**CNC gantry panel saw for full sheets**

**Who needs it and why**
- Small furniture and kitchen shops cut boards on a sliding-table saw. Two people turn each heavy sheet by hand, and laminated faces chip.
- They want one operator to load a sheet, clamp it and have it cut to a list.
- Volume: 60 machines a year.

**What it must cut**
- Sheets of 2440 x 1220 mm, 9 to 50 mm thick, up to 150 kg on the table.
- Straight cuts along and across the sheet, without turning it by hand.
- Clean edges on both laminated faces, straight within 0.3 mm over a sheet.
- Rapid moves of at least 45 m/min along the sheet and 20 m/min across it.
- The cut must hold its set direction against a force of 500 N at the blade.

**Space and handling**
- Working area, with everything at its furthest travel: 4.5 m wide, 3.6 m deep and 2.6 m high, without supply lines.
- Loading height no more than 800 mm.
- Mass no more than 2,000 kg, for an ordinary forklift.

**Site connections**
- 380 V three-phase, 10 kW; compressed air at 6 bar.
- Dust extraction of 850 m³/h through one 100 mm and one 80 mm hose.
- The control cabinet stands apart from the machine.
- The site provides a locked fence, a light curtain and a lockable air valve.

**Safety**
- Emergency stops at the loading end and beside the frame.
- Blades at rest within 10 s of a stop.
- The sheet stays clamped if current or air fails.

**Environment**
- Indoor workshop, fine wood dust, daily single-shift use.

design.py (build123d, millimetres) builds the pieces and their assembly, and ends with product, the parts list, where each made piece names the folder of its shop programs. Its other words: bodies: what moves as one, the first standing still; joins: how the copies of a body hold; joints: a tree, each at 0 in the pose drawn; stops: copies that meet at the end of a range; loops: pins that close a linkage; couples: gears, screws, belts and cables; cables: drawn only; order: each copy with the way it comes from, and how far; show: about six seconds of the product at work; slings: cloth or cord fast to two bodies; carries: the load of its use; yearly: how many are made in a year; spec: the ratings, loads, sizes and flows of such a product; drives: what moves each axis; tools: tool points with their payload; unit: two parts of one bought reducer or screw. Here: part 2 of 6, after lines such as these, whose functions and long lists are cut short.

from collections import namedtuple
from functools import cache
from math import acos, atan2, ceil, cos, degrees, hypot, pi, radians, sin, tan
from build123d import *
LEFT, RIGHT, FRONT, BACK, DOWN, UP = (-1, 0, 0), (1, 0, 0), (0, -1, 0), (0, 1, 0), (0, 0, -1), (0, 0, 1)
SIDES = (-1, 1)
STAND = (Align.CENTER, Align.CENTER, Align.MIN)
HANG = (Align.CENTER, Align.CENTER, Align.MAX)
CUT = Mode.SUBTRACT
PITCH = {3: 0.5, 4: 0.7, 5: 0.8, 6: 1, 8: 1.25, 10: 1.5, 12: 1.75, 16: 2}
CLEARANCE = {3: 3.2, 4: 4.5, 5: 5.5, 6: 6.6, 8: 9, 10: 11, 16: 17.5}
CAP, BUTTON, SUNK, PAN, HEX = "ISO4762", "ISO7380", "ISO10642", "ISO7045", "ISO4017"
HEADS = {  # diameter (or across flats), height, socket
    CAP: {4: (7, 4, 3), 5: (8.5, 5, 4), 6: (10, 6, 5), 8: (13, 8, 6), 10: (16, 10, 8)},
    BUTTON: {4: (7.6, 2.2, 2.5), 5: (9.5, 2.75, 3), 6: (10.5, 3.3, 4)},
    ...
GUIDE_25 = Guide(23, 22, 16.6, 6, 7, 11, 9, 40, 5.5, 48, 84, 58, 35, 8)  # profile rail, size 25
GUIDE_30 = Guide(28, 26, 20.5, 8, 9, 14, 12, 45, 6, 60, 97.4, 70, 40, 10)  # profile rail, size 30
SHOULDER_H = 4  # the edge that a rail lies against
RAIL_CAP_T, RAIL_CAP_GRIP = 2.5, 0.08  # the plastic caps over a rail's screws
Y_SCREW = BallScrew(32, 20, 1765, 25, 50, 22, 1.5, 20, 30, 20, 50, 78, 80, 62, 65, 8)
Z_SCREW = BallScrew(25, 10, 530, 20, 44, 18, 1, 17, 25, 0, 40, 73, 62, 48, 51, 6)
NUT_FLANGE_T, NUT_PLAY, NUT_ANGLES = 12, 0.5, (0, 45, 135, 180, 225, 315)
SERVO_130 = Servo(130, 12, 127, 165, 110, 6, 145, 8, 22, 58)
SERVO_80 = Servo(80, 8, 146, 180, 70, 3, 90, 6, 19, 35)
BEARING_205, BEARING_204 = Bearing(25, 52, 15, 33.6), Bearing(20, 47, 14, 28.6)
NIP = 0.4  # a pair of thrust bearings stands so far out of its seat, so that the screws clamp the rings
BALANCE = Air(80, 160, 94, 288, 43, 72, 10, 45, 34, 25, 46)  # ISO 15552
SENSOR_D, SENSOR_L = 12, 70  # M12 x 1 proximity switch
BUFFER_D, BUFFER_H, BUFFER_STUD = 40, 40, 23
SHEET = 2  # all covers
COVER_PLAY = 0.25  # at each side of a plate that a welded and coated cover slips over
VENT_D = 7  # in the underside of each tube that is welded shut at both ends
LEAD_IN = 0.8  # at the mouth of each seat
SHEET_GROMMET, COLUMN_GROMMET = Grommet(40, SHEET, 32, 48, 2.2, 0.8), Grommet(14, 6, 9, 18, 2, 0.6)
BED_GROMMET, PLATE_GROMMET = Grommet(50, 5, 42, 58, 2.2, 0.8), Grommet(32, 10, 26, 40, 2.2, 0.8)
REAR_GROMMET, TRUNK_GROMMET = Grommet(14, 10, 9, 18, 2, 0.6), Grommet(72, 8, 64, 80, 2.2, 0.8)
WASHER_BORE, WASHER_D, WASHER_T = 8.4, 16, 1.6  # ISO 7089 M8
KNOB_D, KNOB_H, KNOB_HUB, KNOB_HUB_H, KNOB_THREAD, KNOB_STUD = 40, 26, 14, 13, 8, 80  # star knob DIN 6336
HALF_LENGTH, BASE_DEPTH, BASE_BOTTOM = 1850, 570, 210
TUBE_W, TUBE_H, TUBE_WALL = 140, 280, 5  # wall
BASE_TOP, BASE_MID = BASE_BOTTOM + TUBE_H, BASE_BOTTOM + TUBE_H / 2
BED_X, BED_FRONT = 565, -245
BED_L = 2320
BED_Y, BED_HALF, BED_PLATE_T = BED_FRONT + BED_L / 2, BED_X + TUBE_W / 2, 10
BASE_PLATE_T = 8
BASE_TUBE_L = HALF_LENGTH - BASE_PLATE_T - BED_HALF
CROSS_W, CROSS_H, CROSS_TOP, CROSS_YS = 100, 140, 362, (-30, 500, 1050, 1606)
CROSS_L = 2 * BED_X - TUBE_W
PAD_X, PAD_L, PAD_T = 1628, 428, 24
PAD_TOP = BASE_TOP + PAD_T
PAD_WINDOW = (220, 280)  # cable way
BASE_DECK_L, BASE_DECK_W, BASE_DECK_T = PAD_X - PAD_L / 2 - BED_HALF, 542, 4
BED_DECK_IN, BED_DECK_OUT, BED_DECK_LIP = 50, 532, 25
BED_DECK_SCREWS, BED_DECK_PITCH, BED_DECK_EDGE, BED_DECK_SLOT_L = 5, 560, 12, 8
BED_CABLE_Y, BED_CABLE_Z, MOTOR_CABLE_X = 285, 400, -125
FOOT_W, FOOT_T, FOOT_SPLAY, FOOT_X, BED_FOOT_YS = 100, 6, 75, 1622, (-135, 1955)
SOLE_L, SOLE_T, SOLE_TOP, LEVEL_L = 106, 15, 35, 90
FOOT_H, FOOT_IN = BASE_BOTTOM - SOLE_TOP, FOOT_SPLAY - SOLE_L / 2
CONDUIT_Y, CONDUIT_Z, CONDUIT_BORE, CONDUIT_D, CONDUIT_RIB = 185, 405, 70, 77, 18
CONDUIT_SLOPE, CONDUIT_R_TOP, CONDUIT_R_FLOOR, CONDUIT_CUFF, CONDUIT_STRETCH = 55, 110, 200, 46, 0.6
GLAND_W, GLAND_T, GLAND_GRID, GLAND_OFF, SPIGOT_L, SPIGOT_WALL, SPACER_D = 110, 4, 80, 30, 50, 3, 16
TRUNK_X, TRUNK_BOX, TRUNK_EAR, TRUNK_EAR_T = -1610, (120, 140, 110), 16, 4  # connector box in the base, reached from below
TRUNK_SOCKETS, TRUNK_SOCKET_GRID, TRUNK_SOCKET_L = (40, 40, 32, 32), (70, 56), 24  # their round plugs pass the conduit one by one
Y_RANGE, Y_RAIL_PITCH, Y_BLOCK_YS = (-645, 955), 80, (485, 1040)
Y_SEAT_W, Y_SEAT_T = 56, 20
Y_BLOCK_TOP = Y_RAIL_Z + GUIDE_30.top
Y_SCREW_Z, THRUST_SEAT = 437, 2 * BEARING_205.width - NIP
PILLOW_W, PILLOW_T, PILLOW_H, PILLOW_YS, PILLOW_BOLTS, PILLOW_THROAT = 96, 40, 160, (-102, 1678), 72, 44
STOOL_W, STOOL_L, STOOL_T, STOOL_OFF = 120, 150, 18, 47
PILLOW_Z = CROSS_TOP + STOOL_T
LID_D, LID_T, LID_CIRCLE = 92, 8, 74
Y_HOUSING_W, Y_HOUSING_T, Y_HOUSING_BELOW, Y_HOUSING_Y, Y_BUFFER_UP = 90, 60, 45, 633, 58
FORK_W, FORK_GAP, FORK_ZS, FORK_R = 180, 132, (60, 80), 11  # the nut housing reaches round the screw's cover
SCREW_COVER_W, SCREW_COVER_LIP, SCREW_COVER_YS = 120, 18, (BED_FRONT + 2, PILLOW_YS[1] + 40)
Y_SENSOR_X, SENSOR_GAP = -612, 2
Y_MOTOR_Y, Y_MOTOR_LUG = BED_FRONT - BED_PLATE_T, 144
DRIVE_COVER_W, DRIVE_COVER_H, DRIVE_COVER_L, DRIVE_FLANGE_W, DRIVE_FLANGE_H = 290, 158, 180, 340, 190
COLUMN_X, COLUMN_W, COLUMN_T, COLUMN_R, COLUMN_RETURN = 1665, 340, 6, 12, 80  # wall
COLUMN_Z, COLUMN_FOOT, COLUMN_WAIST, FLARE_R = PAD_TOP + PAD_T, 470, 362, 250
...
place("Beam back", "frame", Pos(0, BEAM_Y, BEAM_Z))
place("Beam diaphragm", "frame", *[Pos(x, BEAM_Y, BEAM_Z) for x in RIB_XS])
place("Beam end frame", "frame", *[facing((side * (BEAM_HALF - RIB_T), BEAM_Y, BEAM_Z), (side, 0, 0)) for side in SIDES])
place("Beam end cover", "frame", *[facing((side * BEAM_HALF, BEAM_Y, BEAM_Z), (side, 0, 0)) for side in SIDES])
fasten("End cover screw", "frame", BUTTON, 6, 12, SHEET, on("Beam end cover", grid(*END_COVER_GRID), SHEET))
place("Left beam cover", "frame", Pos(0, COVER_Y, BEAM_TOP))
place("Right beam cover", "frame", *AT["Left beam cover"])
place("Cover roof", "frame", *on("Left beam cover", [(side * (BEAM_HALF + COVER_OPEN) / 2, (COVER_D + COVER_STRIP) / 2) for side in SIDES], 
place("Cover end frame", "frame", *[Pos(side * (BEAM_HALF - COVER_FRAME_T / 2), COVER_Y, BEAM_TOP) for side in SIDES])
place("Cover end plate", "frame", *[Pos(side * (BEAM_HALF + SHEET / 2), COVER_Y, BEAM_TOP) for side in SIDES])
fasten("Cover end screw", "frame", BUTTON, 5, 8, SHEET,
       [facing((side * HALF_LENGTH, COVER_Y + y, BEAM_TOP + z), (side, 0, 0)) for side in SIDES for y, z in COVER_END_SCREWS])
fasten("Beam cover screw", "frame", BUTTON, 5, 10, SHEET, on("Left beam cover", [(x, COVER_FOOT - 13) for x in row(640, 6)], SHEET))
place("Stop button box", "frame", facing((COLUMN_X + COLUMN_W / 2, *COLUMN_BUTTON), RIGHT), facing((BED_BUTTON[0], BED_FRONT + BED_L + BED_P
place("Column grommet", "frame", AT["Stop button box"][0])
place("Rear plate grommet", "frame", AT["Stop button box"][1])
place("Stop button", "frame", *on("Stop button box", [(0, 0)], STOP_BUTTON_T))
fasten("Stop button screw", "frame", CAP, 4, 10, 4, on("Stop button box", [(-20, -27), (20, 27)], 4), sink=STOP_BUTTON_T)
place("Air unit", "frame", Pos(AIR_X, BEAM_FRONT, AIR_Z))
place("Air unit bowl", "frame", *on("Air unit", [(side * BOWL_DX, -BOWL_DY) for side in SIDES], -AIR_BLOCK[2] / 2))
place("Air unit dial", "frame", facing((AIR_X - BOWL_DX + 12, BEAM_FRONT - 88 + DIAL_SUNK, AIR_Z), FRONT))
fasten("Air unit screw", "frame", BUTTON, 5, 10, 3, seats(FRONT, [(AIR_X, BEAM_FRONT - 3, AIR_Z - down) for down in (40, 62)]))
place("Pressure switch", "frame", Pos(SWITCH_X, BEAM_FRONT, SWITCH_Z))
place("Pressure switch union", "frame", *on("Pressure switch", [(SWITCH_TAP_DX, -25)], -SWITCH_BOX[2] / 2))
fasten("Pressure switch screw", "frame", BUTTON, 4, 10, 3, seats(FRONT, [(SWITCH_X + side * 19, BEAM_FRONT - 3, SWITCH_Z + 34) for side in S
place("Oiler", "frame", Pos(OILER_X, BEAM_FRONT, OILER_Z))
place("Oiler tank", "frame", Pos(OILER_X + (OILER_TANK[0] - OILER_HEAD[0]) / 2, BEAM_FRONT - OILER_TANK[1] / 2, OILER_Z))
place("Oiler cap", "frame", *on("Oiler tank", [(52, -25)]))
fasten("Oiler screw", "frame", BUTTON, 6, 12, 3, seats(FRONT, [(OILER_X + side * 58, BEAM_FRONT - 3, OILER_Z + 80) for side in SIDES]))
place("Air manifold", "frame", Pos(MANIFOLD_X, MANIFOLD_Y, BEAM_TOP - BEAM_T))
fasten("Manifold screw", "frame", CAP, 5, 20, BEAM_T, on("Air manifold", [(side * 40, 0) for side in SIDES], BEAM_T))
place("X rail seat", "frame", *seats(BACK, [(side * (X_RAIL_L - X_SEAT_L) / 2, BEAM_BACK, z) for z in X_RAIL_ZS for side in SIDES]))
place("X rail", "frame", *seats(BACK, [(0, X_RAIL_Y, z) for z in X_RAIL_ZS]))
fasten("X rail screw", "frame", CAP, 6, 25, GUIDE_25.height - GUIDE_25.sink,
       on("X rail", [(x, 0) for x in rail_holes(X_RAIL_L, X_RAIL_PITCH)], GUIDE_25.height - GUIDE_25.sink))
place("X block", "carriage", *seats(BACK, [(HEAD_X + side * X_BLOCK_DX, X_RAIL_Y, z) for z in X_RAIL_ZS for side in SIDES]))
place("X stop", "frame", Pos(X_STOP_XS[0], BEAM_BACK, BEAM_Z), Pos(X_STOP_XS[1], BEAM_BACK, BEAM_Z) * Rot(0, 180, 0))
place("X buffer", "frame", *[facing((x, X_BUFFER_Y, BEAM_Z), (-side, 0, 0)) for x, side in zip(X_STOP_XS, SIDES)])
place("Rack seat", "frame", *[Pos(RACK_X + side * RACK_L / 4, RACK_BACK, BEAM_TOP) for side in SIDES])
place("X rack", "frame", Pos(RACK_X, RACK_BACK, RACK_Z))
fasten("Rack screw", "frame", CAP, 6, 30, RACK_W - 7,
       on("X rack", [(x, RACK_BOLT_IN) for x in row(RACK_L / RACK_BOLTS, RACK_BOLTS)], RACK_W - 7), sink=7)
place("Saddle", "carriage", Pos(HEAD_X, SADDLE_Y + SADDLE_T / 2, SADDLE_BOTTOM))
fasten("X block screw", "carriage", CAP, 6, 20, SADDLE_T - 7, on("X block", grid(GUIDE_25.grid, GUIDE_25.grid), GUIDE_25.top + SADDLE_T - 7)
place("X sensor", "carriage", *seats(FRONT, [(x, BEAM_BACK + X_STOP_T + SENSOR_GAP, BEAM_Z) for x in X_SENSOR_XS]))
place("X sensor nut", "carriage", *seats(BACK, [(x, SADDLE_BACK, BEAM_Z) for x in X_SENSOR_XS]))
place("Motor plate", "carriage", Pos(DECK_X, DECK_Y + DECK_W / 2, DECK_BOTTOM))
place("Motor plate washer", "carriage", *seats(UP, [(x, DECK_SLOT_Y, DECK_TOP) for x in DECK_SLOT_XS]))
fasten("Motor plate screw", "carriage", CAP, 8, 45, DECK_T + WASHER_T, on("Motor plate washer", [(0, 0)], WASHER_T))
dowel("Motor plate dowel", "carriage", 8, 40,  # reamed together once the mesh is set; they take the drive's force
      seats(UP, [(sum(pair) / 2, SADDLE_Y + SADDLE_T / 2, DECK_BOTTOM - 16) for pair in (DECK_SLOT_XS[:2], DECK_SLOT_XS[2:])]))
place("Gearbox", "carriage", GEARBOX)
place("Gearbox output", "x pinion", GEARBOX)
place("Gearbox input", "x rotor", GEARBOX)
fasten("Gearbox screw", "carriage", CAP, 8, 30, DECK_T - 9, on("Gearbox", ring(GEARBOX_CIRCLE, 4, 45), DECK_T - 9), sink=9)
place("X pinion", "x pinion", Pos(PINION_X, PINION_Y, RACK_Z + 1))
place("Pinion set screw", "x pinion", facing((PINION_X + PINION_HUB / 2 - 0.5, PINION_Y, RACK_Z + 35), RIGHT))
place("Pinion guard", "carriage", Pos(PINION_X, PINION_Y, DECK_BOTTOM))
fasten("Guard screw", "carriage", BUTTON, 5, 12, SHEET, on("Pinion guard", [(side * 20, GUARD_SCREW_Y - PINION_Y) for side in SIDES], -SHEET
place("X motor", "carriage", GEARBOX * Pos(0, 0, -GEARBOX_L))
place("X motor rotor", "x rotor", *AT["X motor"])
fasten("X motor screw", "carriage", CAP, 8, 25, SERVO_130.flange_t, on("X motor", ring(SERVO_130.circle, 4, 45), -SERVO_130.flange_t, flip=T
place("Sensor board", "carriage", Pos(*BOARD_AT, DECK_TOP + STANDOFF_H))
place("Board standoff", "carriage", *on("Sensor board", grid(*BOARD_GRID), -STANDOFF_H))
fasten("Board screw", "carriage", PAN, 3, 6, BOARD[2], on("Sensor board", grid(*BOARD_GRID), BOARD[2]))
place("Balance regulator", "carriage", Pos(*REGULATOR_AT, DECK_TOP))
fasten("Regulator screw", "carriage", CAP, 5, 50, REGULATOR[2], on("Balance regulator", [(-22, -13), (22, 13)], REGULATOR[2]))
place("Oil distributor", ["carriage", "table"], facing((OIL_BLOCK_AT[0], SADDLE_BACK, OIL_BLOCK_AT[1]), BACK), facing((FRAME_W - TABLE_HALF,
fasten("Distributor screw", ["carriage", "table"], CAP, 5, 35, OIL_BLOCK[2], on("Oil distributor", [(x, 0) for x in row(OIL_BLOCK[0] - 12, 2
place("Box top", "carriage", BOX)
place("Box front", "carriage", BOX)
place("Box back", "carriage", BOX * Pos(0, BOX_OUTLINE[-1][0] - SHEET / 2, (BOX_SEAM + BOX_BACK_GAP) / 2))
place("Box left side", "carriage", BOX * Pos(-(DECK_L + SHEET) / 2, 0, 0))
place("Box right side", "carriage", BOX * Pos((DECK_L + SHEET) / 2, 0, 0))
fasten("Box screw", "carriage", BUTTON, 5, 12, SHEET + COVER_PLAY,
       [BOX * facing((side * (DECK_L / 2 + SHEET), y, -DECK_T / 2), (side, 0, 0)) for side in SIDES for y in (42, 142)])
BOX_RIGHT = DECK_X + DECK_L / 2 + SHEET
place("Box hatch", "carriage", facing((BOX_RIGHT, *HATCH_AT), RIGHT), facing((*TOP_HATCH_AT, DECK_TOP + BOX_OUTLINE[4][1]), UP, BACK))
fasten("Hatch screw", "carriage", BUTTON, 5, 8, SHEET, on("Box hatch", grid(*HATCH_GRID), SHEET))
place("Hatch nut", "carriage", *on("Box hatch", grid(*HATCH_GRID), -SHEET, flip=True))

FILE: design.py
BOX_SLOPE = [Vector(BOX_TOP_HOLE_X, DECK_Y + y, DECK_TOP + z) for y, z in BOX_OUTLINE[5:7]]
place("Box grommet", "carriage", facing((DECK_X - DECK_L / 2 - SHEET, *BOX_SAW_HOLE), LEFT),
      facing((BOX_BACK_HOLE[0], DECK_Y + BOX_OUTLINE[-1][0], BOX_BACK_HOLE[1]), BACK),
      facing((BOX_SLOPE[0] + BOX_SLOPE[1]) / 2, tuple(Vector(RIGHT).cross(BOX_SLOPE[1] - BOX_SLOPE[0]).normalized())))

# ---- drag chains
X_CHAIN_LOW, X_CHAIN_HIGH = X_CHAIN_AT[2] - X_CHAIN.radius, X_CHAIN_AT[2] + X_CHAIN.radius
Y_CHAIN_LOW, Y_CHAIN_HIGH = Y_CHAIN_AT[2] - Y_CHAIN.radius, Y_CHAIN_AT[2] + Y_CHAIN.radius
place("X chain", "frame", Pos(X_CHAIN_AT))
place("Chain tray", "frame", Pos(0, X_CHAIN_AT[1], BEAM_TOP))
place("X chain anchor", "frame", Pos(X_ANCHOR_X, X_CHAIN_AT[1], BEAM_TOP + SHEET))
fasten("Tray screw", "frame", SUNK, 5, 16, SHEET + X_ANCHOR_T, on("X chain anchor", [(-50, 0), (-20, 0)], X_ANCHOR_T))
place("X chain end", "carriage", facing((BOX_RIGHT, X_CHAIN_AT[1], X_CHAIN_HIGH), RIGHT))
fasten("Chain end screw", "carriage", BUTTON, 5, 10, X_ANCHOR_T, on("X chain end", [(side * 30, -40) for side in SIDES], X_ANCHOR_T))
place("Chain end nut", "carriage", *on("Chain end screw", [(0, 0)], -X_ANCHOR_T - SHEET, flip=True))
place("Y chain", "frame", Pos(Y_CHAIN_AT) * Rot(0, 0, -90))
place("Y chain bracket", ["frame", "table"],
      *[Pos(Y_CHAIN_AT[0], y, z + Y_CHAIN.height / 2 + Y_ANCHOR_T) for y, z in ((0, Y_CHAIN_LOW), (TABLE_FRONT, Y_CHAIN_HIGH))])
place("Y chain anchor", ["frame", "table"], *on("Y chain bracket", [(0, Y_ANCHOR_L / 2 - ANGLE_L - 10)]))
fasten("Anchor screw", ["frame", "table"], BUTTON, 5, 10, ANGLE_T, on("Y chain anchor", [(side * 18, 10) for side in SIDES], ANGLE_T))
fasten("Chain bracket screw", ["frame", "table"], BUTTON, 5, 10, ANGLE_T,
       [at * facing((side * 18, -ANGLE_T, 30), FRONT) for at in AT["Y chain bracket"] for side in SIDES])

# ---- Z axis
Z_AXIS = facing((Z_SCREW_X, Z_SCREW_Y, Z_SHOULDER), DOWN)
place("Z riser", "carriage", *[facing((HEAD_X + side * RISER_DX, SADDLE_BACK, Z_RAIL_Z), BACK, UP) for side in SIDES])
fasten("Riser screw", "carriage", CAP, 8, 60, RISER_H - 16, on("Z riser", [(z - Z_RAIL_Z, 0) for z in RISER_BOLT_ZS], RISER_H - 16), sink=16)
place("Z rail", "carriage", *on("Z riser", [(0, 0)], RISER_H))
fasten("Z rail screw", "carriage", CAP, 6, 25, GUIDE_25.height - GUIDE_25.sink,
       on("Z rail", [(x, 0) for x in rail_holes(Z_RAIL_L, Z_RAIL_PITCH)], GUIDE_25.height - GUIDE_25.sink))
place("Z block", "slide", *on("Z rail", [(z - Z_RAIL_Z, 0) for z in Z_BLOCK_ZS]))
place("Z nut housing", "carriage", Pos(Z_SCREW_X, Z_SCREW_Y, Z_HOUSING_TOP - Z_HOUSING_H))
fasten("Z housing screw", "carriage", CAP, 8, 25, SADDLE_T - 9,
       seats(FRONT, [(Z_SCREW_X + x, SADDLE_Y + 9, Z_HOUSING_TOP - Z_HOUSING_H / 2 + z) for x, z in grid(48, 26)]), sink=9)
place("Z ball nut", "carriage", facing((Z_SCREW_X, Z_SCREW_Y, Z_HOUSING_TOP), DOWN))
fasten("Z nut screw", "carriage", CAP, 6, 25, NUT_FLANGE_T, on("Z ball nut", nut_holes(Z_SCREW), -NUT_FLANGE_T, flip=True))
place("Balance bracket", "carriage", Pos(BALANCE_X, Z_SCREW_Y, BRACKET_TOP - BRACKET_T))
fasten("Balance bracket screw", "carriage", CAP, 8, 30, SADDLE_T - 9,
       seats(FRONT, [(BALANCE_X + side * 18, SADDLE_Y + 9, BRACKET_TOP - BRACKET_T / 2) for side in SIDES]), sink=9)
place("Balance cylinder", "carriage", Pos(BALANCE_X, Z_SCREW_Y, BRACKET_TOP + BALANCE.length) * Rot(0, 0, -90))
place("Balance rod", "slide", *on("Balance cylinder", [(0, 0)], BALANCE_OUT))
fasten("Balance cylinder screw", "carriage", CAP, 10, 40, BRACKET_T, on("Balance bracket", grid(BALANCE.grid, BALANCE.grid), flip=True))
place("Balance rod nut", "slide", Pos(BALANCE_X, Z_SCREW_Y, YOKE_TOP))
place("Slide plate", "slide", Pos(HEAD_X, SLIDE_Y + SLIDE_T / 2, SLIDE_BOTTOM))
fasten("Z block screw", "slide", CAP, 6, 20, SLIDE_T - 7, on("Z block", grid(GUIDE_25.grid, GUIDE_25.grid), GUIDE_25.top + SLIDE_T - 7), sink=7)
place("Mast", "slide", Pos(HEAD_X, SLIDE_BACK + MAST_T / 2, MAST_BOTTOM))
fasten("Mast screw", "slide", CAP, 8, 45, MAST_T - 9,
       seats(BACK, [(HEAD_X + x, SLIDE_BACK + MAST_T - 9, 1425 + z) for x, z in grid(34, 130)]), sink=9)
place("Cable arm", "slide", Pos(HEAD_X, SLIDE_BACK + MAST_T / 2, MAST_BOTTOM - ARM_T))
fasten("Cable arm screw", "slide", CAP, 6, 20, ARM_T, on("Cable arm", [(0, y) for y in row(20, 2)], flip=True))
place("Saw gland", "slide", Pos(HEAD_X + GLAND_DXS[0], GLAND_Y, MAST_BOTTOM))
place("Scorer gland", "slide", Pos(HEAD_X + GLAND_DXS[1], GLAND_Y, MAST_BOTTOM))
place("Yoke", "slide", Pos(YOKE_X, YOKE_Y, YOKE_Z))
fasten("Yoke screw", "slide", CAP, 10, 40, YOKE_T, on("Mast", [(side * 15, 0) for side in SIDES], YOKE_TOP - MAST_BOTTOM))
place("Z bell", "slide", Pos(Z_SCREW_X, Z_SCREW_Y, BELL_Z))
fasten("Bell screw", "slide", CAP, 6, 35, YOKE_T + NIP, on("Z bell", ring(BELL_CIRCLE, 4), -YOKE_T - NIP, flip=True))
Z_THRUST = [Z_AXIS * Pos(0, 0, -n * BEARING_204.width) for n in (2, 1)]
place("Z thrust outer ring", "slide", *Z_THRUST)
place("Z thrust inner ring", "z screw", *Z_THRUST)
place("Z ball screw", "z screw", Z_AXIS)
place("Z lock nut", "z screw", Pos(Z_SCREW_X, Z_SCREW_Y, Z_SHOULDER + 2 * BEARING_204.width))
place("Z coupling", "z screw", Pos(Z_SCREW_X, Z_SCREW_Y, Z_COUPLING_Z))
place("Z motor", "slide", facing((Z_SCREW_X, Z_SCREW_Y, BELL_Z + BELL_H), DOWN))
place("Z motor rotor", "z screw", *AT["Z motor"])
fasten("Z motor screw", "slide", CAP, 6, 20, SERVO_80.flange_t, on("Z motor", ring(SERVO_80.circle, 4, 45), -SERVO_80.flange_t, flip=True))
place("Z cover front", "slide", *AT["Yoke"])
place("Z cover back", "slide", AT["Yoke"][0] * HALF_TURN)
place("Z cover grommet", "slide", facing((Z_COVER_HOLE[0], YOKE_Y - YOKE_W / 2 - SHEET, Z_COVER_HOLE[1]), FRONT))
place("Z cover lid", "slide", *on("Yoke", [(0, 0)], Z_COVER_H))
fasten("Z cover screw", "slide", BUTTON, 5, 12, SHEET + COVER_PLAY,
       [AT["Yoke"][0] * facing((side * (YOKE_L / 2 + SHEET), y, YOKE_T / 2), (side, 0, 0)) for side in SIDES for y in row(130, 2)])
Z_STOP_ZS = Z_HOUSING_TOP - Z_RANGE[0], Z_HOUSING_TOP - Z_HOUSING_H - Z_RANGE[1]
place("Z stop", "slide", *[Pos(Z_SCREW_X, SLIDE_Y - Z_STOP[1] / 2, z) * Rot(0, turn, 0) for z, turn in zip(Z_STOP_ZS, (0, 180))])
fasten("Z stop screw", "slide", CAP, 10, 25, Z_STOP[1] - 11,
       [at * facing((x, 11 - Z_STOP[1] / 2, Z_STOP[2] / 2), FRONT) for at in AT["Z stop"] for x in row(Z_STOP_BOLTS, 2)], sink=11)
# the upper limit sees the balance bracket 10 before its stop, the lower one the nut housing 2 before its stop
place("Z sensor", "slide", facing((BALANCE_X, Z_SCREW_Y + BALANCE.square / 2 + SENSOR_GAP, Z_SENSOR_Z), FRONT), on("Z stop", [(0, 0)], Z_LIMIT_IN, flip=True)[0])
place("Z sensor nut", "slide", facing((BALANCE_X, SLIDE_BACK, Z_SENSOR_Z), BACK), on("Z stop", [(0, 0)], Z_STOP[2])[0])
place("Swivel valve", "slide", facing((VALVE_X, SLIDE_BACK, VALVE_Z), BACK))
fasten("Valve screw", "slide", CAP, 4, 30, VALVE[2], on("Swivel valve", [(-12, 10), (12, 45)], VALVE[2]))

# ---- swivel
place("Shelf", "slide", Pos(HEAD_X, HEAD_Y, SLIDE_BOTTOM))
fasten("Shelf screw", "slide", CAP, 8, 30, SLIDE_T - 9, seats(FRONT, [(HEAD_X + x, SLIDE_Y + 9, SLIDE_BOTTOM + SHELF_T / 2) for x in row(48, 4)]), sink=9)
SHELF_GUSSETS = [Pos(HEAD_X + side * GUSSET_DX, SLIDE_BACK, SHELF_TOP) for side in SIDES]
HEAD_GUSSETS = [Pos(HEAD_X + side * GUSSET_DX, WALL_Y + WALL_T, WALL_TOP) * Rot(0, 180, 0) for side in SIDES]
place("Gusset", ["slide", "head"], *SHELF_GUSSETS, *HEAD_GUSSETS)
for part, body, gussets, back, foot, length in (("Shelf", "slide", SHELF_GUSSETS, SLIDE_T, SHELF_T, 30), ("Head", "head", HEAD_GUSSETS, WALL_T, HEAD_PLATE_T, 25)):
    fasten(f"{part} gusset screw", body, CAP, 8, 30, back - 9, [at * facing((0, 9 - back, z), FRONT) for at in gussets for z in GUSSET_BACK_ZS], sink=9)
    fasten(f"{part} gusset foot screw", body, CAP, 8, length, foot - 9, [at * facing((0, y, 9 - foot), DOWN) for at in gussets for y in GUSSET_FOOT_YS], sink=9)
place("Swivel outer ring", "slide", facing((HEAD_X, HEAD_Y, RING_Z + RING_H), DOWN))
place("Swivel inner ring", "head", *AT["Swivel outer ring"])
fasten("Outer ring screw", "slide", CAP, 5, 30, RING_H - RING_SINK, on("Swivel outer ring", ring(RING_OUTER_CIRCLE, RING_BOLTS), RING_H - RING_SINK), sink=RING_SINK)
place("Swivel hub", "head", Pos(HEAD_X, HEAD_Y, HUB_Z))
fasten("Inner ring screw", "head", CAP, 5, 25, HUB_FLANGE_T - 6, on("Swivel hub", ring(RING_INNER_CIRCLE, RING_BOLTS), 6, flip=True), sink=6)
place("Crank", "head", Pos(HEAD_X, HEAD_Y, CRANK_TOP - CRANK_T) * Rot(0, 0, CRANK_ANGLE))
fasten("Crank screw", "head", CAP, 6, 25, CRANK_T, on("Crank", ring(HUB_CIRCLE, 4), CRANK_T))
dowel("Crank dowel", "head", 6, 24, on("Crank", ring(HUB_CIRCLE, 1, 45), -12))
place("Crank pin", "head", *on("Crank", [(CRANK_R, 0)], CRANK_T))
place("Swivel cylinder", "swivel barrel", facing((TURNER_X, HEAD_Y + PIN_OFF, TURNER_Z), LEFT, FRONT))
place("Swivel rod", "swivel rod", *on("Swivel cylinder", [(0, 0)], TURNER_OUT))
place("Pivot block", "slide", Pos(PIVOT_X, HEAD_Y + PIN_OFF, SHELF_TOP))
fasten("Pivot block screw", "slide", CAP, 8, 45, SHELF_T, on("Pivot block", [(0, side * 22) for side in SIDES], -SHELF_T, flip=True))
place("Pivot pin", "slide", *on("Pivot block", [(0, 0)], PIVOT_BLOCK[2]))
place("Swivel stop", "slide", *[Pos(HEAD_X, HEAD_Y, SHELF_TOP) * Rot(0, 0, CRANK_ANGLE + 180 + end) * Pos(DOG_R, side * DOG_OFF, 0) * Rot(0, 0, 90 - side * 90)
                                for end, side in zip(SWIVEL_RANGE, SIDES)])
fasten("Swivel stop screw", "slide", CAP, 8, 45, DOG[2], on("Swivel stop", [(side * 15, 0) for side in SIDES], DOG[2]))
dowel("Swivel stop dowel", "slide", 8, 20, on("Swivel stop", [(0, 0)], -12))
fasten("Stop bolt", "slide", HEX, 8, 40, CRANK_TAIL_W / 2 + 40 - DOG_OFF - DOG[1] / 2,
       [at * facing((0, CRANK_TAIL_W / 2 + 40 - DOG_OFF, DOG_BOLT_Z), BACK) for at in AT["Swivel stop"]])
place("Stop bolt nut", "slide", *[at * facing((0, DOG[1] / 2, DOG_BOLT_Z), BACK) for at in AT["Swivel stop"]])

# ---- saw head
SAW_FACE = facing((HEAD_X, WALL_Y + WALL_T, BLADE_Z), FRONT)
SCORER_FACE = SAW_FACE * Pos(SCORER_DX, SCORER_DZ, -SCORER_SLIDE[2])
HOOD = facing((HEAD_X, HOOD_Y + SHEET, BLADE_Z), FRONT)
HOOD_DEPTH = WALL_Y - HOOD_Y - SHEET
place("Head plate", "head", Pos(HEAD_X, HEAD_Y, WALL_TOP))
fasten("Head plate screw", "head", CAP, 6, 30, HEAD_PLATE_T - 7, on("Head plate", ring(HUB_CIRCLE, 6), 7, flip=True), sink=7)
dowel("Head plate dowel", "head", 6, 24, on("Head plate", ring(HUB_CIRCLE, 1, 90), HEAD_PLATE_T - 12))
place("Saw plate", "head", SAW_FACE)
fasten("Saw plate screw", "head", CAP, 8, 40, HEAD_PLATE_T,
       seats(UP, [(HEAD_X + x, WALL_Y + WALL_T / 2, HUB_Z) for x in row(76, 4)]))
place("Scorer slide", "scorer slide", SCORER_FACE)
place("Scorer lock washer", "head", *on("Saw plate", [(SCORER_DX + x, SCORER_MID + SCORER_LOCK_UP + y) for x, y in grid(*SCORER_LOCKS)], -SCORER_SLIDE[2], flip=True))
fasten("Scorer lock screw", "head", CAP, 8, 30, SCORER_SLIDE[2] + WASHER_T, on("Scorer lock washer", [(0, 0)], WASHER_T))
place("Jack bracket", "head", Pos(HEAD_X + SCORER_DX, WALL_Y + WALL_T, BLADE_Z + SCORER_RIM[0][1]))
fasten("Jack bracket screw", "head", CAP, 6, 20, JACK_BRACKET[2], on("Jack bracket", [(side * 20, -WALL_T / 2) for side in SIDES], JACK_BRACKET[2]))
fasten("Jack screw", "scorer jack", HEX, 8, JACK_L, JACK_BRACKET[2], on("Jack bracket", [(0, SCORER_SLIDE[2] / 2)], JACK_BRACKET[2]))
place("Jack nut", "scorer jack", *on("Jack screw", [(0, 0)], -JACK_BRACKET[2] - JACK_PLAY, flip=True))

for tool, body, face, arbor, length, grip, sink in (("Saw", "head", SAW_FACE, SAW, 35, WALL_T, 0),
                                                    ("Scorer", "scorer slide", SCORER_FACE, SCORER, 20, SCORER_SLIDE[2] - 7, 7)):
    spins, inner = tool.lower(), face * Pos(0, 0, arbor.neck + arbor.shim)
    outer = inner * Pos(0, 0, 2 * FLANGE_T + BLADE_T)
    place(f"{tool} motor", body, face)
    place(f"{tool} arbor", spins, face)
    fasten(f"{tool} motor screw", body, CAP, arbor.bolt, length, grip, on(f"{tool} motor", grid(arbor.grid, arbor.grid), grip), sink)
    place(f"{tool} key", spins, inner * facing((arbor.arbor / 2 + arbor.key_h - arbor.key_t, 0, FLANGE_T / 2), RIGHT, UP))
    place(f"{tool} flange", spins, inner, outer * Rot(180, 0, 90))
    place(f"{tool} blade", spins, inner * Pos(0, 0, FLANGE_T))
    place(f"{tool} nut", spins, outer)
place("Scorer shim", "scorer", SCORER_FACE * Pos(0, 0, SCORER.neck))
dowel("Drive pin", "saw", DRIVE_PIN_D, 24, on("Saw arbor", ring(DRIVE_PIN_CIRCLE, 2, 90), SAW.neck + 1))
DUST_SLOPE = (Vector(HOOD_RIM[2]) - Vector(HOOD_RIM[1])).normalized()
place("Hood front", "head", HOOD)
place("Hood rim", "head", HOOD)
place("Scorer rim", "head", HOOD)
place("Hood post", "head", *on("Hood front", HOOD_POSTS + HOOD_PINS, -HOOD_DEPTH))
dowel("Hood pin", "head", 6, 50, on("Saw plate", HOOD_PINS, 2))
fasten("Hood screw", "head", CAP, 6, 80, HOOD_DEPTH + SHEET, on("Hood front", HOOD_POSTS, SHEET))
place("Dust duct", "head", *on("Hood front", [DUCT_AT], SHEET))
place("Duct cap", "head", *on("Dust duct", [(0, 0)], DUCT_L))
place("Spigot plate", "head", HOOD * Plane(Vector(*HOOD_RIM[1], -HOOD_DEPTH / 2) + DUST_SLOPE * DUST_ALONG, UP, (-DUST_SLOPE.Y, DUST_SLOPE.X, 0)).location)
place("Dust spigot", "head", *on("Spigot plate", [(0, 0)], SHEET))
place("Duct spigot", "head", AT["Dust duct"][0] * facing((DUCT_W / 2, 0, DUCT_PORT_OUT), RIGHT))
place("Brush back", "head", Pos(HEAD_X + HOOD_RIM[0][0], HOOD_Y, BLADE_Z + BRUSH_Z))
place("Brush bristles", "head", *AT["Brush back"])
fasten("Brush screw", "head", BUTTON, 5, 12, BRUSH_T, [AT["Brush back"][0] * facing((x, -BRUSH_T, 18), FRONT) for x in (30, 120, 210)])
place("Brush nut", "head", *on("Brush screw", [(0, 0)], -BRUSH_T - SHEET, flip=True))

# ---- table
FRAME_YS = [TABLE_Y + side * (TABLE_D - FRAME_W) / 2 for side in SIDES]
place("Table front tube", "table", Pos(0, FRAME_YS[0], TABLE_Z))
place("Table rear tube", "table", Pos(0, FRAME_YS[1], TABLE_Z))
place("Table tube cap", "table", *[facing((side * (TABLE_HALF - SHEET), y, TABLE_Z), (side, 0, 0)) for y in FRAME_YS for side in SIDES])
place("Left end joist", "table", Pos(-END_JOIST_X, TABLE_Y, TABLE_Z))
place("Right end joist", "table", Pos(END_JOIST_X, TABLE_Y, TABLE_Z))
place("Table joist", "table", *[Pos(side * JOIST_X, TABLE_Y, TABLE_Z) for side in SIDES])
place("Table rib", "table", *[Pos(x, TABLE_Y, TABLE_Z) for x in TABLE_RIB_XS])
place("Block pad", "table", *[Pos(side * BED_X, y, Y_BLOCK_TOP) for side in SIDES for y in Y_BLOCK_YS])
fasten("Y block screw", "table", CAP, 8, 40, BLOCK_PAD_T, on("Block pad", grid(GUIDE_30.grid, GUIDE_30.grid), BLOCK_PAD_T))
place("Nut pad", "table", Pos(0, Y_HOUSING_Y, TABLE_BOTTOM - NUT_PAD_T))
fasten("Nut pad screw", "table", CAP, 8, 35, NUT_PAD_T, on("Nut pad", grid((FORK_W + FORK_GAP) / 2, 36), NUT_PAD_T))
place("Table board", "table", Pos(0, TABLE_FRONT + STRIP_W + PANEL_W / 2, FRAME_TOP))
place("Table strip", "table", Pos(0, TABLE_FRONT + STRIP_W / 2, FRAME_TOP))
fasten("Table board screw", "table", BUTTON, 6, 16, MDF_T - BOARD_SINK,
       seats(UP, [(side * x, y, TABLE_TOP - BOARD_SINK) for side in SIDES for x in BOARD_SCREW_XS for y in BOARD_SCREW_YS]), sink=BOARD_SINK)
fasten("Table strip screw", "table", BUTTON, 6, 16, MDF_T - BOARD_SINK, seats(UP, [(x, FRAME_YS[0], TABLE_TOP - BOARD_SINK) for x in row(460, 6)]), sink=BOARD_SINK)
place("Valve island", "table", facing((FRAME_W - TABLE_HALF, ISLAND_Y, TABLE_Z), RIGHT))
fasten("Island screw", "table", CAP, 5, 55, ISLAND[2], on("Valve island", [(side * 72, 0) for side in SIDES], ISLAND[2]))

place("Clamp rail seat", "table", facing((0, TABLE_FRONT, CLAMP_RAIL_Z), FRONT))
place("Clamp rail", "table", *on("Clamp rail seat", [(0, 0)], CLAMP_SEAT_T))
fasten("Clamp rail screw", "table", CAP, 6, 25, GUIDE_25.height - GUIDE_25.sink,
       on("Clamp rail", [(x, 0) for x in rail_holes(CLAMP_RAIL_L, CLAMP_RAIL_PITCH)], GUIDE_25.height - GUIDE_25.sink))
place("Rail cap", "table", *on("Clamp rail screw", [(0, 0)], GUIDE_25.sink - RAIL_CAP_T))
place("Rail stop", "table", *on("Clamp rail seat", [(side * CLAMP_STOP_X, -22) for side in SIDES]))
fasten("Rail stop screw", "table", CAP, 6, 25, CLAMP_STOP_H, on("Rail stop", [(0, 0)], CLAMP_STOP_H))
place("Clamp block", CLAMPS, *on("Clamp rail", [(x, 0) for x in CLAMP_XS]))
place("Clamp plate", CLAMPS, *on("Clamp block", [(0, 0)], GUIDE_25.top))
fasten("Clamp block screw", CLAMPS, CAP, 6, 12, CLAMP_PLATE_T - 6.5, on("Clamp plate", grid(GUIDE_25.grid, GUIDE_25.grid), CLAMP_PLATE_T - 6.5), sink=6.5)
place("Thumb screw", CLAMPS, *on("Clamp plate", [THUMB_AT], GUIDE_25.height - GUIDE_25.top + KNOB_STUD))  # its knob stands before the cylinders
place("Back stop", CLAMPS, *on("Clamp plate", [(0, TONGUE_TOP - FENCE_H / 2)], -FENCE_L))
fasten("Back stop screw", CLAMPS, CAP, 6, 20, CLAMP_PLATE_T - 6.5, on("Clamp plate", [(0, z) for z in FENCE_BOLT_ZS], CLAMP_PLATE_T - 6.5), sink=6.5)
place("Clamp cylinder", CLAMPS, *[Pos(x, CLAMP_CYLINDER_Y, CLAMP_TOP) for x in CLAMP_XS])
fasten("Clamp cylinder screw", CLAMPS, CAP, 6, 55, GUIDED_T - 7,
       [at * facing((x, 7 - GUIDED_T / 2, z), FRONT) for at in AT["Clamp cylinder"] for x, z in guided_holes(CLAMP_STROKE)])
place("Clamp tee", CLAMPS, *[at * facing((0, -GUIDED_T / 2, z), FRONT) for at in AT["Clamp cylinder"] for z in guided_ports(CLAMP_STROKE)])
place("Tee plug", CLAMPS[-1], *[at * facing((0, -TEE_RUN / 2, TEE_OUT), FRONT) for at in AT["Clamp tee"][-2:]])
place("Coil union", "table", *seats(UP, COIL_UNIONS))
place("Clamp rods", FINGERS, *on("Clamp cylinder", [(0, 0)], CLAMP_STROKE))
place("Clamp finger", FINGERS, *[Pos(x + side * FINGER_DX, CLAMP_CYLINDER_Y, FINGER_Z) for x in CLAMP_XS for side in SIDES])
fasten("Finger screw", FINGERS, CAP, 6, 20, FINGER_W - 9, on("Clamp finger", [(0, y) for y in row(FINGER_BOLTS, 2)], FINGER_W - 9), sink=9)
place("Finger pad", FINGERS, *on("Clamp finger", [(0, FINGER_L - FINGER_BOLTS - GRIP_L / 2)], -GRIP_T))

place("Stop cylinder", "table", *[Pos(-STOP_X, y, STOP_TOP) * Rot(0, 0, turn) for y, turn in zip(STOP_YS, (0, 180))])
place("Stop rod", SIDE_STOPS[:-1], *on("Stop cylinder", [(0, 0)], CLAMP_STROKE))
place("End stop cylinder", "table", Pos(STOP_X, END_STOP_Y, STOP_TOP) * HALF_TURN)
place("End stop rod", SIDE_STOPS[-1], *on("End stop cylinder", [(0, 0)], END_STOP_STROKE))
STOP_STROKES = [*[(at, CLAMP_STROKE) for at in AT["Stop cylinder"]], (*AT["End stop cylinder"], END_STOP_STROKE)]
fasten("Stop cylinder screw", "table", CAP, 5, 55, STOP_BODY[0],
       [facing((side * (TABLE_HALF + STOP_BODY[0]), y + dy, TABLE_Z + dz), (side, 0, 0))
        for side, y in zip((-1, -1, 1), (*STOP_YS, END_STOP_Y)) for dy, dz in grid(*STOP_GRID)])
place("Air fitting", "table", *[at * facing((0, STOP_BODY[1] / 2, z), BACK) for at, stroke in STOP_STROKES for z in guided_ports(stroke)])
place("Stop tee", "table", *[Pos(-STOP_X, y, STOP_TOP + z) for y, z in zip(STOP_TEE_YS, guided_ports(CLAMP_STROKE))])


# ================================================================ features that many pieces share
def seen_from(piece, name):
    """The places of `name` in the coordinates of `piece`."""
    home = AT[piece][0].inverse()
    return [home * at for at in AT[name]]


def clearance_holes(piece, *names):
    for name in names:
        screw = SCREWS[name]
        with Locations(*seen_from(piece, name)):
            Cylinder(CLEARANCE[screw.d] / 2, screw.grip, align=HANG, mode=CUT)
            if screw.sink:
                Cylinder(ceil(HEADS[screw.kind][screw.d][0] + 1) / 2, screw.sink, align=STAND, mode=CUT)


def tapped_holes(piece, *names, through=0):
    """Threads at their major diameter, four pitches deeper than the screw reaches, or `through` deep."""
    for name in names:
        screw = SCREWS[name]
        with Locations(*[at * Pos(0, 0, -screw.grip) for at in seen_from(piece, name)]):
            Cylinder(screw.d / 2, through or ceil(screw.length - screw.grip + 4 * PITCH[screw.d]), align=HANG, mode=CUT)


def holes_for(piece, name, d, depth):
    """A round hole along the axis of each copy of `name`, `depth` to either side of its origin."""
    with Locations(*seen_from(piece, name)):
        Cylinder(d / 2, 2 * depth, mode=CUT)


def dowel_holes(piece, *names, through=0):
    """Reamed H7, 3 deeper than the pin reaches, or `through` past each of its ends."""
    for name in names:
        d, length = DOWELS[name]
        with Locations(*[at * Pos(0, 0, length / 2) for at in seen_from(piece, name)]):
            Cylinder(d / 2, length + 2 * (through or 3), mode=CUT)


def rod(d, low, high, mode=Mode.ADD):
    with Locations((0, 0, low)):
        Cylinder(d / 2, high - low, align=STAND, mode=mode)


def stub(d, length, point, way, mode=Mode.ADD):
    with Locations(facing(point, way)):
        Cylinder(d / 2, length, align=STAND, mode=mode)


def lead_in(d, mouth, way):
    with Locations(facing(mouth, way)):
        Cone(d / 2 + LEAD_IN, d / 2 - LEAD_IN, 2 * LEAD_IN, align=STAND, mode=CUT)


def block(xs, ys, zs, mode=Mode.ADD):
    with Locations((xs[0], ys[0], zs[0])):
        Box(xs[1] - xs[0], ys[1] - ys[0], zs[1] - zs[0], align=Align.MIN, mode=mode)


def span(size):
    return -size / 2, size / 2


def hexagon(flats, low, high, mode=Mode.ADD):
    with BuildSketch(Plane.XY.offset(low)) as section:
        RegularPolygon(flats / 2, 6, major_radius=False)
    extrude(section.sketch, high - low, dir=UP, mode=mode)


def turned(*points):
    """Revolves an outline of (radius, height) points about z."""
    with BuildSketch(Plane.XZ) as section:
        Polygon(*points, align=None)
    revolve(section.sketch, Axis.Z)


def corner(sketch, point):
    return sketch.vertices().sort_by_distance((*point, 0))[0]


def box_section(plane, width, height, wall):
    with BuildSketch(plane) as section:
        RectangleRounded(width, height, 2 * wall)
        RectangleRounded(width - 2 * wall, height - 2 * wall, wall, mode=CUT)
    return section.sketch


def vent(height, wall):
    """Through the middle of a box section's underside."""
    stub(VENT_D, wall, (0, 0, -height / 2), UP, CUT)


def folded(plane, points, thickness, radius):
    """Section of a sheet that follows the points and lies to their left, with that inside bend radius."""
    face = [Vector(point) for point in points]
    ways = [(b - a).normalized() for a, b in zip(face, face[1:])]
    lefts = [Vector(-way.Y, way.X) for way in ways]
    back = [point + (a + b) * (thickness / (1 + a.dot(b))) for point, a, b in zip(face, lefts[:1] + lefts, lefts + lefts[-1:])]
    with BuildSketch(plane) as section:
        Polygon(*[(point.X, point.Y) for point in face + back[::-1]], align=None)
        for near, far, a, b in zip(face[1:], back[1:], ways, ways[1:]):
            outside, inside = (near, far) if a.cross(b).Z > 0 else (far, near)
            fillet(corner(section, (outside.X, outside.Y)), radius + thickness)
            fillet(corner(section, (inside.X, inside.Y)), radius)
    return section.sketch


def round_tube(d, bore, length):
    with BuildPart() as tube:
        rod(d, 0, length)
        Hole(bore / 2)
    return tube.part


def rail_seat(length, width, bed, guide):
    """A bar with a milled bed for a profile rail, and a shoulder along one side."""
    Box(length, width, bed + SHOULDER_H, align=STAND)
    block(span(length), (-width / 2, guide.width / 2), (bed, bed + SHOULDER_H), CUT)


# ================================================================ base and bed
def bed_tube(piece):
    extrude(box_section(Plane.XZ, TUBE_W, TUBE_H, TUBE_WALL), BED_L / 2, both=True)
    tapped_holes(piece, "Bed deck screw")


def make_left_bed_tube():
    with BuildPart() as tube:
        bed_tube("Left bed tube")
        holes_for("Left bed tube", "Bed grommet", BED_GROMMET.hole, TUBE_WALL)
        holes_for("Left bed tube", "Y sensor nut", SENSOR_D, TUBE_WALL)
    return tube.part


def make_right_bed_tube():
    with BuildPart() as tube:
        bed_tube("Right bed tube")
    return tube.part


@cache
def make_bed_cross_tube():
    with BuildPart() as tube:
        extrude(box_section(Plane.YZ, CROSS_W, CROSS_H, TUBE_WALL), CROSS_L / 2, both=True)
        vent(CROSS_H, TUBE_WALL)
    return tube.part


def make_bed_front_plate():
    with BuildPart() as plate:
        with BuildSketch(Plane.XZ):
            Rectangle(2 * BED_HALF, TUBE_H)
            with Locations((0, Y_SCREW_Z - BASE_MID)):
                RectangleRounded(Y_MOTOR_LUG, Y_MOTOR_LUG, 10)
                Circle(SERVO_130.pilot / 2, mode=CUT)  # pilot of a 130 servo flange
            with Locations((MOTOR_CABLE_X, Y_SCREW_Z - BASE_MID)):
                Circle(PLATE_GROMMET.hole / 2, mode=CUT)
        extrude(amount=BED_PLATE_T / 2, both=True)
        tapped_holes("Bed front plate", "Y motor screw", "Drive cover screw")
    return plate.part


def make_bed_rear_plate():
    with BuildPart() as plate:
        Box(2 * BED_HALF, BED_PLATE_T, TUBE_H)
        holes_for("Bed rear plate", "Rear plate grommet", REAR_GROMMET.hole, BED_PLATE_T)
        tapped_holes("Bed rear plate", "Stop button screw", through=BED_PLATE_T)
    return plate.part


@cache
def make_base_tube():
    with BuildPart() as tube:
        extrude(box_section(Plane.YZ, TUBE_W, TUBE_H, TUBE_WALL), BASE_TUBE_L / 2, both=True)
        vent(TUBE_H, TUBE_WALL)
    return tube.part


def make_drilled_base_tube():
    with BuildPart() as tube:
        add(make_base_tube())
        tapped_holes("Drilled base tube", "Chain bracket screw", "Earth screw", "Connector screw")
    return tube.part


@cache
def make_base_deck():
    with BuildPart() as deck:
        Box(BASE_DECK_L, BASE_DECK_W, BASE_DECK_T, align=STAND)
    return deck.part


def pad_outline():
    with BuildSketch() as outline:
        RectangleRounded(PAD_L, BASE_DEPTH, 3)
        RectangleRounded(*PAD_WINDOW, 20, mode=CUT)
    return outline.sketch


@cache
def make_column_pad():
    with BuildPart() as pad:
        extrude(pad_outline(), PAD_T)
        tapped_holes("Column pad", "Column bolt")
        dowel_holes("Column pad", "Column dowel", through=PAD_T)
    return pad.part


def make_right_base_plate():
    with BuildPart() as plate:
        Box(BASE_PLATE_T, BASE_DEPTH, PAD_TOP - BASE_BOTTOM)
    return plate.part


def make_left_base_plate():
    with BuildPart() as plate:
        add(make_right_base_plate())
        holes_for("Left base plate", "Trunk grommet", TRUNK_GROMMET.hole, BASE_PLATE_T)
        tapped_holes("Left base plate", "Conduit screw")
    return plate.part


@cache
def make_base_foot_cheek():
    toe, length = FOOT_SPLAY - FOOT_IN - 8, BASE_DEPTH + 2 * FOOT_IN
    with BuildPart() as cheek:
        with BuildSketch(Plane.YZ):
            Polygon((-toe, 0), (length + toe, 0), (length + toe, FOOT_T), (length - FOOT_IN, FOOT_H), (FOOT_IN, FOOT_H), (-toe, FOOT_T), align=None)
        extrude(amount=FOOT_T / 2, both=True)
    return cheek.part


@cache
def make_bed_foot_cheek():
    toe, heel = FOOT_SPLAY - FOOT_IN - 8, FOOT_IN + TUBE_W - 2 * TUBE_WALL
    with BuildPart() as cheek:
        with BuildSketch(Plane.YZ):
            Polygon((-toe, 0), (heel, 0), (heel, FOOT_H), (FOOT_IN, FOOT_H), (-toe, FOOT_T), align=None)
        extrude(amount=FOOT_T / 2, both=True)
    return cheek.part


@cache
def make_foot_web():
    with BuildPart() as web:
        Box(FOOT_W - 2 * FOOT_T, FOOT_T, FOOT_H)
    return web.part


@cache
def make_foot_sole():
    with BuildPart() as sole:
        with BuildSketch():
            RectangleRounded(FOOT_W, SOLE_L, 8)
        extrude(amount=SOLE_T)
        tapped_holes("Foot sole", "Levelling screw")
    return sole.part


@cache
def make_bed_deck():
    with BuildPart() as deck:
        extrude(folded(Plane.XZ, [(SHEET, -BED_DECK_LIP), (SHEET, 0), (BED_DECK_OUT - BED_DECK_IN, 0)], SHEET, SHEET), BED_L / 2 + BED_PLATE_T, both=True)
        with Locations(*[(0, side * (BED_L / 2 + BED_PLATE_T), 0) for side in SIDES]):  # clears the end plates and the motor's lug
            Box(Y_MOTOR_LUG - 2 * BED_DECK_IN + 4, 2 * BED_PLATE_T + 4, 4 * BED_DECK_LIP, mode=CUT)
        clearance_holes("Bed deck", "Bed deck screw")
        with BuildSketch():  # the round hole in the middle locates the deck; the others are slotted along the bed
            with Locations(*[(x, y) for x, y in BED_DECK_HOLES if y]):
                SlotOverall(BED_DECK_SLOT_L, CLEARANCE[SCREWS["Bed deck screw"].d], rotation=90)
        extrude(amount=SHEET, mode=CUT)
    return deck.part


def make_conduit_flange():
    with BuildPart() as flange:
        with BuildSketch():
            RectangleRounded(GLAND_W, GLAND_W, 8)
            Circle(CONDUIT_BORE / 2 - SPIGOT_WALL, mode=CUT)
        extrude(amount=GLAND_T)
        clearance_holes("Conduit flange", "Conduit screw")
    return flange.part


def make_conduit_spigot():
    return round_tube(CONDUIT_BORE, CONDUIT_BORE - 2 * SPIGOT_WALL, SPIGOT_L)


@cache
def make_conduit_spacer():
    return round_tube(SPACER_D, CLEARANCE[8], GLAND_OFF)


def make_conduit():
    slope = radians(CONDUIT_SLOPE)
    drop = CONDUIT_Z - CONDUIT_D / 2 - 1 - (CONDUIT_R_TOP + CONDUIT_R_FLOOR) * (1 - cos(slope))
    with BuildLine() as path:
        bend = JernArc((-CONDUIT_CUFF, 0), (-1, 0), CONDUIT_R_TOP, CONDUIT_SLOPE)
        fall = Line(bend @ 1, bend @ 1 + (bend % 1) * drop / sin(slope))
        JernArc(fall @ 1, fall % 1, CONDUIT_R_FLOOR, -CONDUIT_SLOPE)
    wire = Plane.XZ * path.wire()
    count = 2 * round(wire.length / CONDUIT_RIB)
    planes = [Plane((0, 0, 0), BACK, LEFT)] + [Plane(wire @ (i / count), BACK, wire % (i / count)) for i in range(count + 1)]
    ribs = [plane * Circle(CONDUIT_D / 2 - (2.5 if i and i % 2 == 0 else 0)) for i, plane in enumerate(planes)]
    bore = [plane * Circle((CONDUIT_BORE - CONDUIT_STRETCH) / 2) for plane in planes]
    with BuildPart() as hose:
        loft(ribs, ruled=True)
        loft(bore, ruled=True, mode=CUT)
    return hose.part


def make_conduit_clip():
    with BuildPart() as clip:
        rod(CONDUIT_D + 2, 0, 12)
        block(span(20), (CONDUIT_D / 2 - 2, CONDUIT_D / 2 + 10), (0, 12))
        Hole((CONDUIT_D - CONDUIT_STRETCH) / 2)
    return clip.part


def make_trunk_connector():
    length, height, depth = TRUNK_BOX
    with BuildPart() as housing:
        with BuildSketch():
            RectangleRounded(length + 2 * TRUNK_EAR, height, 6)
        extrude(amount=TRUNK_EAR_T)
        with BuildSketch():
            RectangleRounded(length, height, 6)
        extrude(amount=depth)
        for d, (y, z) in zip(TRUNK_SOCKETS, grid(*TRUNK_SOCKET_GRID)):  # blades, servos, encoders, signals
            with Locations(facing((-length / 2, y, depth / 2 + z), LEFT)):
                rod(d, 0, TRUNK_SOCKET_L)
                rod(d - 6, 6, TRUNK_SOCKET_L, CUT)
                block((d / 2 - 5, d / 2 - 2), span(3), (0, TRUNK_SOCKET_L))  # key
        clearance_holes("Trunk connector", "Connector screw")
    return housing.part


# ================================================================ Y axis
@cache
def make_y_rail_seat():
    with BuildPart() as seat:
        rail_seat(BED_L, Y_SEAT_W, Y_SEAT_T, GUIDE_30)
        tapped_holes("Y rail seat", "Y rail screw")
    return seat.part


@cache
def make_bearing_block():
    centre = (0, -PILLOW_T / 2, Y_SCREW_Z - PILLOW_Z)
    with BuildPart() as pillow:
        Box(PILLOW_W, PILLOW_T, PILLOW_H, align=STAND)
        stub(BEARING_205.outer, THRUST_SEAT, centre, BACK, CUT)  # H7 seat for 205 bearings
        stub(PILLOW_THROAT, PILLOW_T, centre, BACK, CUT)
        lead_in(BEARING_205.outer, centre, BACK)
        tapped_holes("Bearing block", "Bearing block screw", "Bearing lid screw", "Screw cover screw")
    return pillow.part


@cache
def make_bearing_stool():
    with BuildPart() as stool:
        with BuildSketch():
            RectangleRounded(STOOL_W, STOOL_L, 5)
        extrude(amount=STOOL_T)
        clearance_holes("Bearing stool", "Bearing block screw")
    return stool.part


def make_bearing_lid():
    with BuildPart() as lid:
        rod(LID_D, 0, LID_T)
        Hole(PILLOW_THROAT / 2)
        clearance_holes("Bearing lid", "Bearing lid screw")
    return lid.part


def make_y_nut_housing():
    top = TABLE_BOTTOM - NUT_PAD_T - Y_SCREW_Z
    half = [(Y_HOUSING_W / 2, -Y_HOUSING_BELOW), (Y_HOUSING_W / 2, FORK_ZS[0]), (FORK_W / 2, FORK_ZS[0]), (FORK_W / 2, top), (FORK_GAP / 2, top), (FORK_GAP / 2, FORK_ZS[1])]
    with BuildPart() as housing:
        with BuildSketch(Plane.XZ) as outline:
            Polygon(*half, *[(-x, z) for x, z in half[::-1]], align=None)
            fillet([corner(outline, (side * x, z)) for side in SIDES for x, z in (half[1], half[-1])], FORK_R)
        extrude(amount=Y_HOUSING_T / 2, both=True)
        holes_for("Y nut housing", "Y ball nut", Y_SCREW.nut_d + NUT_PLAY, Y_HOUSING_T)
        holes_for("Y nut housing", "Y buffer", 8, BUFFER_STUD + 4)
        tapped_holes("Y nut housing", "Y nut screw", "Nut pad screw")
    return housing.part


def make_screw_cover():
    half, (front, back) = SCREW_COVER_W / 2, SCREW_COVER_YS
    with BuildPart() as cover:  # roofs the slot between the decks, over the ball screw and its bearings
        extrude(folded(Plane.XZ.offset(-front), [(half, -SCREW_COVER_LIP), (half, SHEET), (-half, SHEET), (-half, -SCREW_COVER_LIP)], SHEET, SHEET), back - front, dir=BACK)
        clearance_holes("Screw cover", "Screw cover screw")
    return cover.part


DRIVE_COVER_OUTLINE = [(DRIVE_COVER_W / 2, 0), (DRIVE_COVER_W / 2, DRIVE_COVER_H), (-DRIVE_COVER_W / 2, DRIVE_COVER_H), (-DRIVE_COVER_W / 2, 0)]


def make_drive_cover():
    with BuildPart() as cover:  # open below for the motor's air
        extrude(folded(Plane.XZ, DRIVE_COVER_OUTLINE, SHEET, SHEET), DRIVE_COVER_L / 2 - SHEET, both=True)
    return cover.part


def make_drive_cover_front():
    with BuildPart() as front:
        with BuildSketch(Plane.XZ) as outline:
            Polygon(*DRIVE_COVER_OUTLINE, align=None)
            fillet(outline.vertices().group_by(Axis.Y)[-1], 2 * SHEET)
        extrude(amount=SHEET / 2, both=True)
    return front.part


def make_drive_cover_flange():
    with BuildPart() as flange:
        with BuildSketch(Plane.XZ):
            with Locations((0, DRIVE_FLANGE_H / 2)):
                RectangleRounded(DRIVE_FLANGE_W, DRIVE_FLANGE_H, 3)
            with Locations((0, DRIVE_COVER_H / 2 + SHEET)):
                RectangleRounded(DRIVE_COVER_W - 2 * SHEET, DRIVE_COVER_H - 4 * SHEET - 4, 3, mode=CUT)
        extrude(amount=SHEET / 2, both=True)
        clearance_holes("Drive cover flange", "Drive cover screw")
    return flange.part


# ================================================================ portal
@cache
def make_column_foot():
    with BuildPart() as foot:
        extrude(pad_outline(), PAD_T)
        clearance_holes("Column foot", "Column bolt")
        dowel_holes("Column foot", "Column dowel", through=PAD_T)
    return foot.part


def column_side_view(front):
    with BuildSketch(Plane.YZ) as outline:
        Polygon((front, 0), (COLUMN_FOOT, 0), (BEAM_D, COLUMN_WAIST), (BEAM_D, COLUMN_H), (front, COLUMN_H), align=None)
        fillet(corner(outline, (BEAM_D, COLUMN_WAIST)), FLARE_R)
    return outline.sketch


@cache
def make_column_shell():
    half = COLUMN_W / 2
    with BuildPart() as shell:
        extrude(folded(Plane.XY, [(-half, COLUMN_FOOT), (-half, 0), (half, 0), (half, COLUMN_RETURN)], COLUMN_T, COLUMN_R), COLUMN_H)
        extrude(column_side_view(0), half, both=True, mode=Mode.INTERSECT)
        block(span(COLUMN_W - 2 * (COLUMN_R + COLUMN_T) - 4), (0, COLUMN_T), (COLUMN_H, COLUMN_H + COLUMN_LIP))  # meets the beam's round edge
    return shell.part


def make_right_column_shell():
    with BuildPart() as shell:
        add(make_column_shell())
        for z in COLUMN_HOLE_ZS:
            stub(COLUMN_HOLE_D, COLUMN_T, (-COLUMN_W / 2, COLUMN_HOLE_Y - BEAM_FRONT, z - COLUMN_Z), RIGHT, CUT)
    return shell.part


@cache
def make_column_side():
    with BuildPart() as side:
        extrude(column_side_view(COLUMN_RETURN), COLUMN_T / 2, both=True)
    return side.part


def make_right_column_side():
    with BuildPart() as side:
        add(make_column_side())
        holes_for("Right column side", "Column grommet", COLUMN_GROMMET.hole, COLUMN_T)
        tapped_holes("Right column side", "Stop button screw")
    return side.part


@cache
def make_column_back():
    lean = (COLUMN_FOOT - BEAM_D) / COLUMN_WAIST
    lift = ceil(COLUMN_T * lean)  # the square edge stands on its inner corner
    with BuildPart() as back:
        extrude(folded(Plane.YZ, [(COLUMN_FOOT - lift * lean, lift), (BEAM_D, COLUMN_WAIST), (BEAM_D, COLUMN_H)], COLUMN_T, FLARE_R),
                COLUMN_W / 2 - COLUMN_T, both=True)
    return back.part
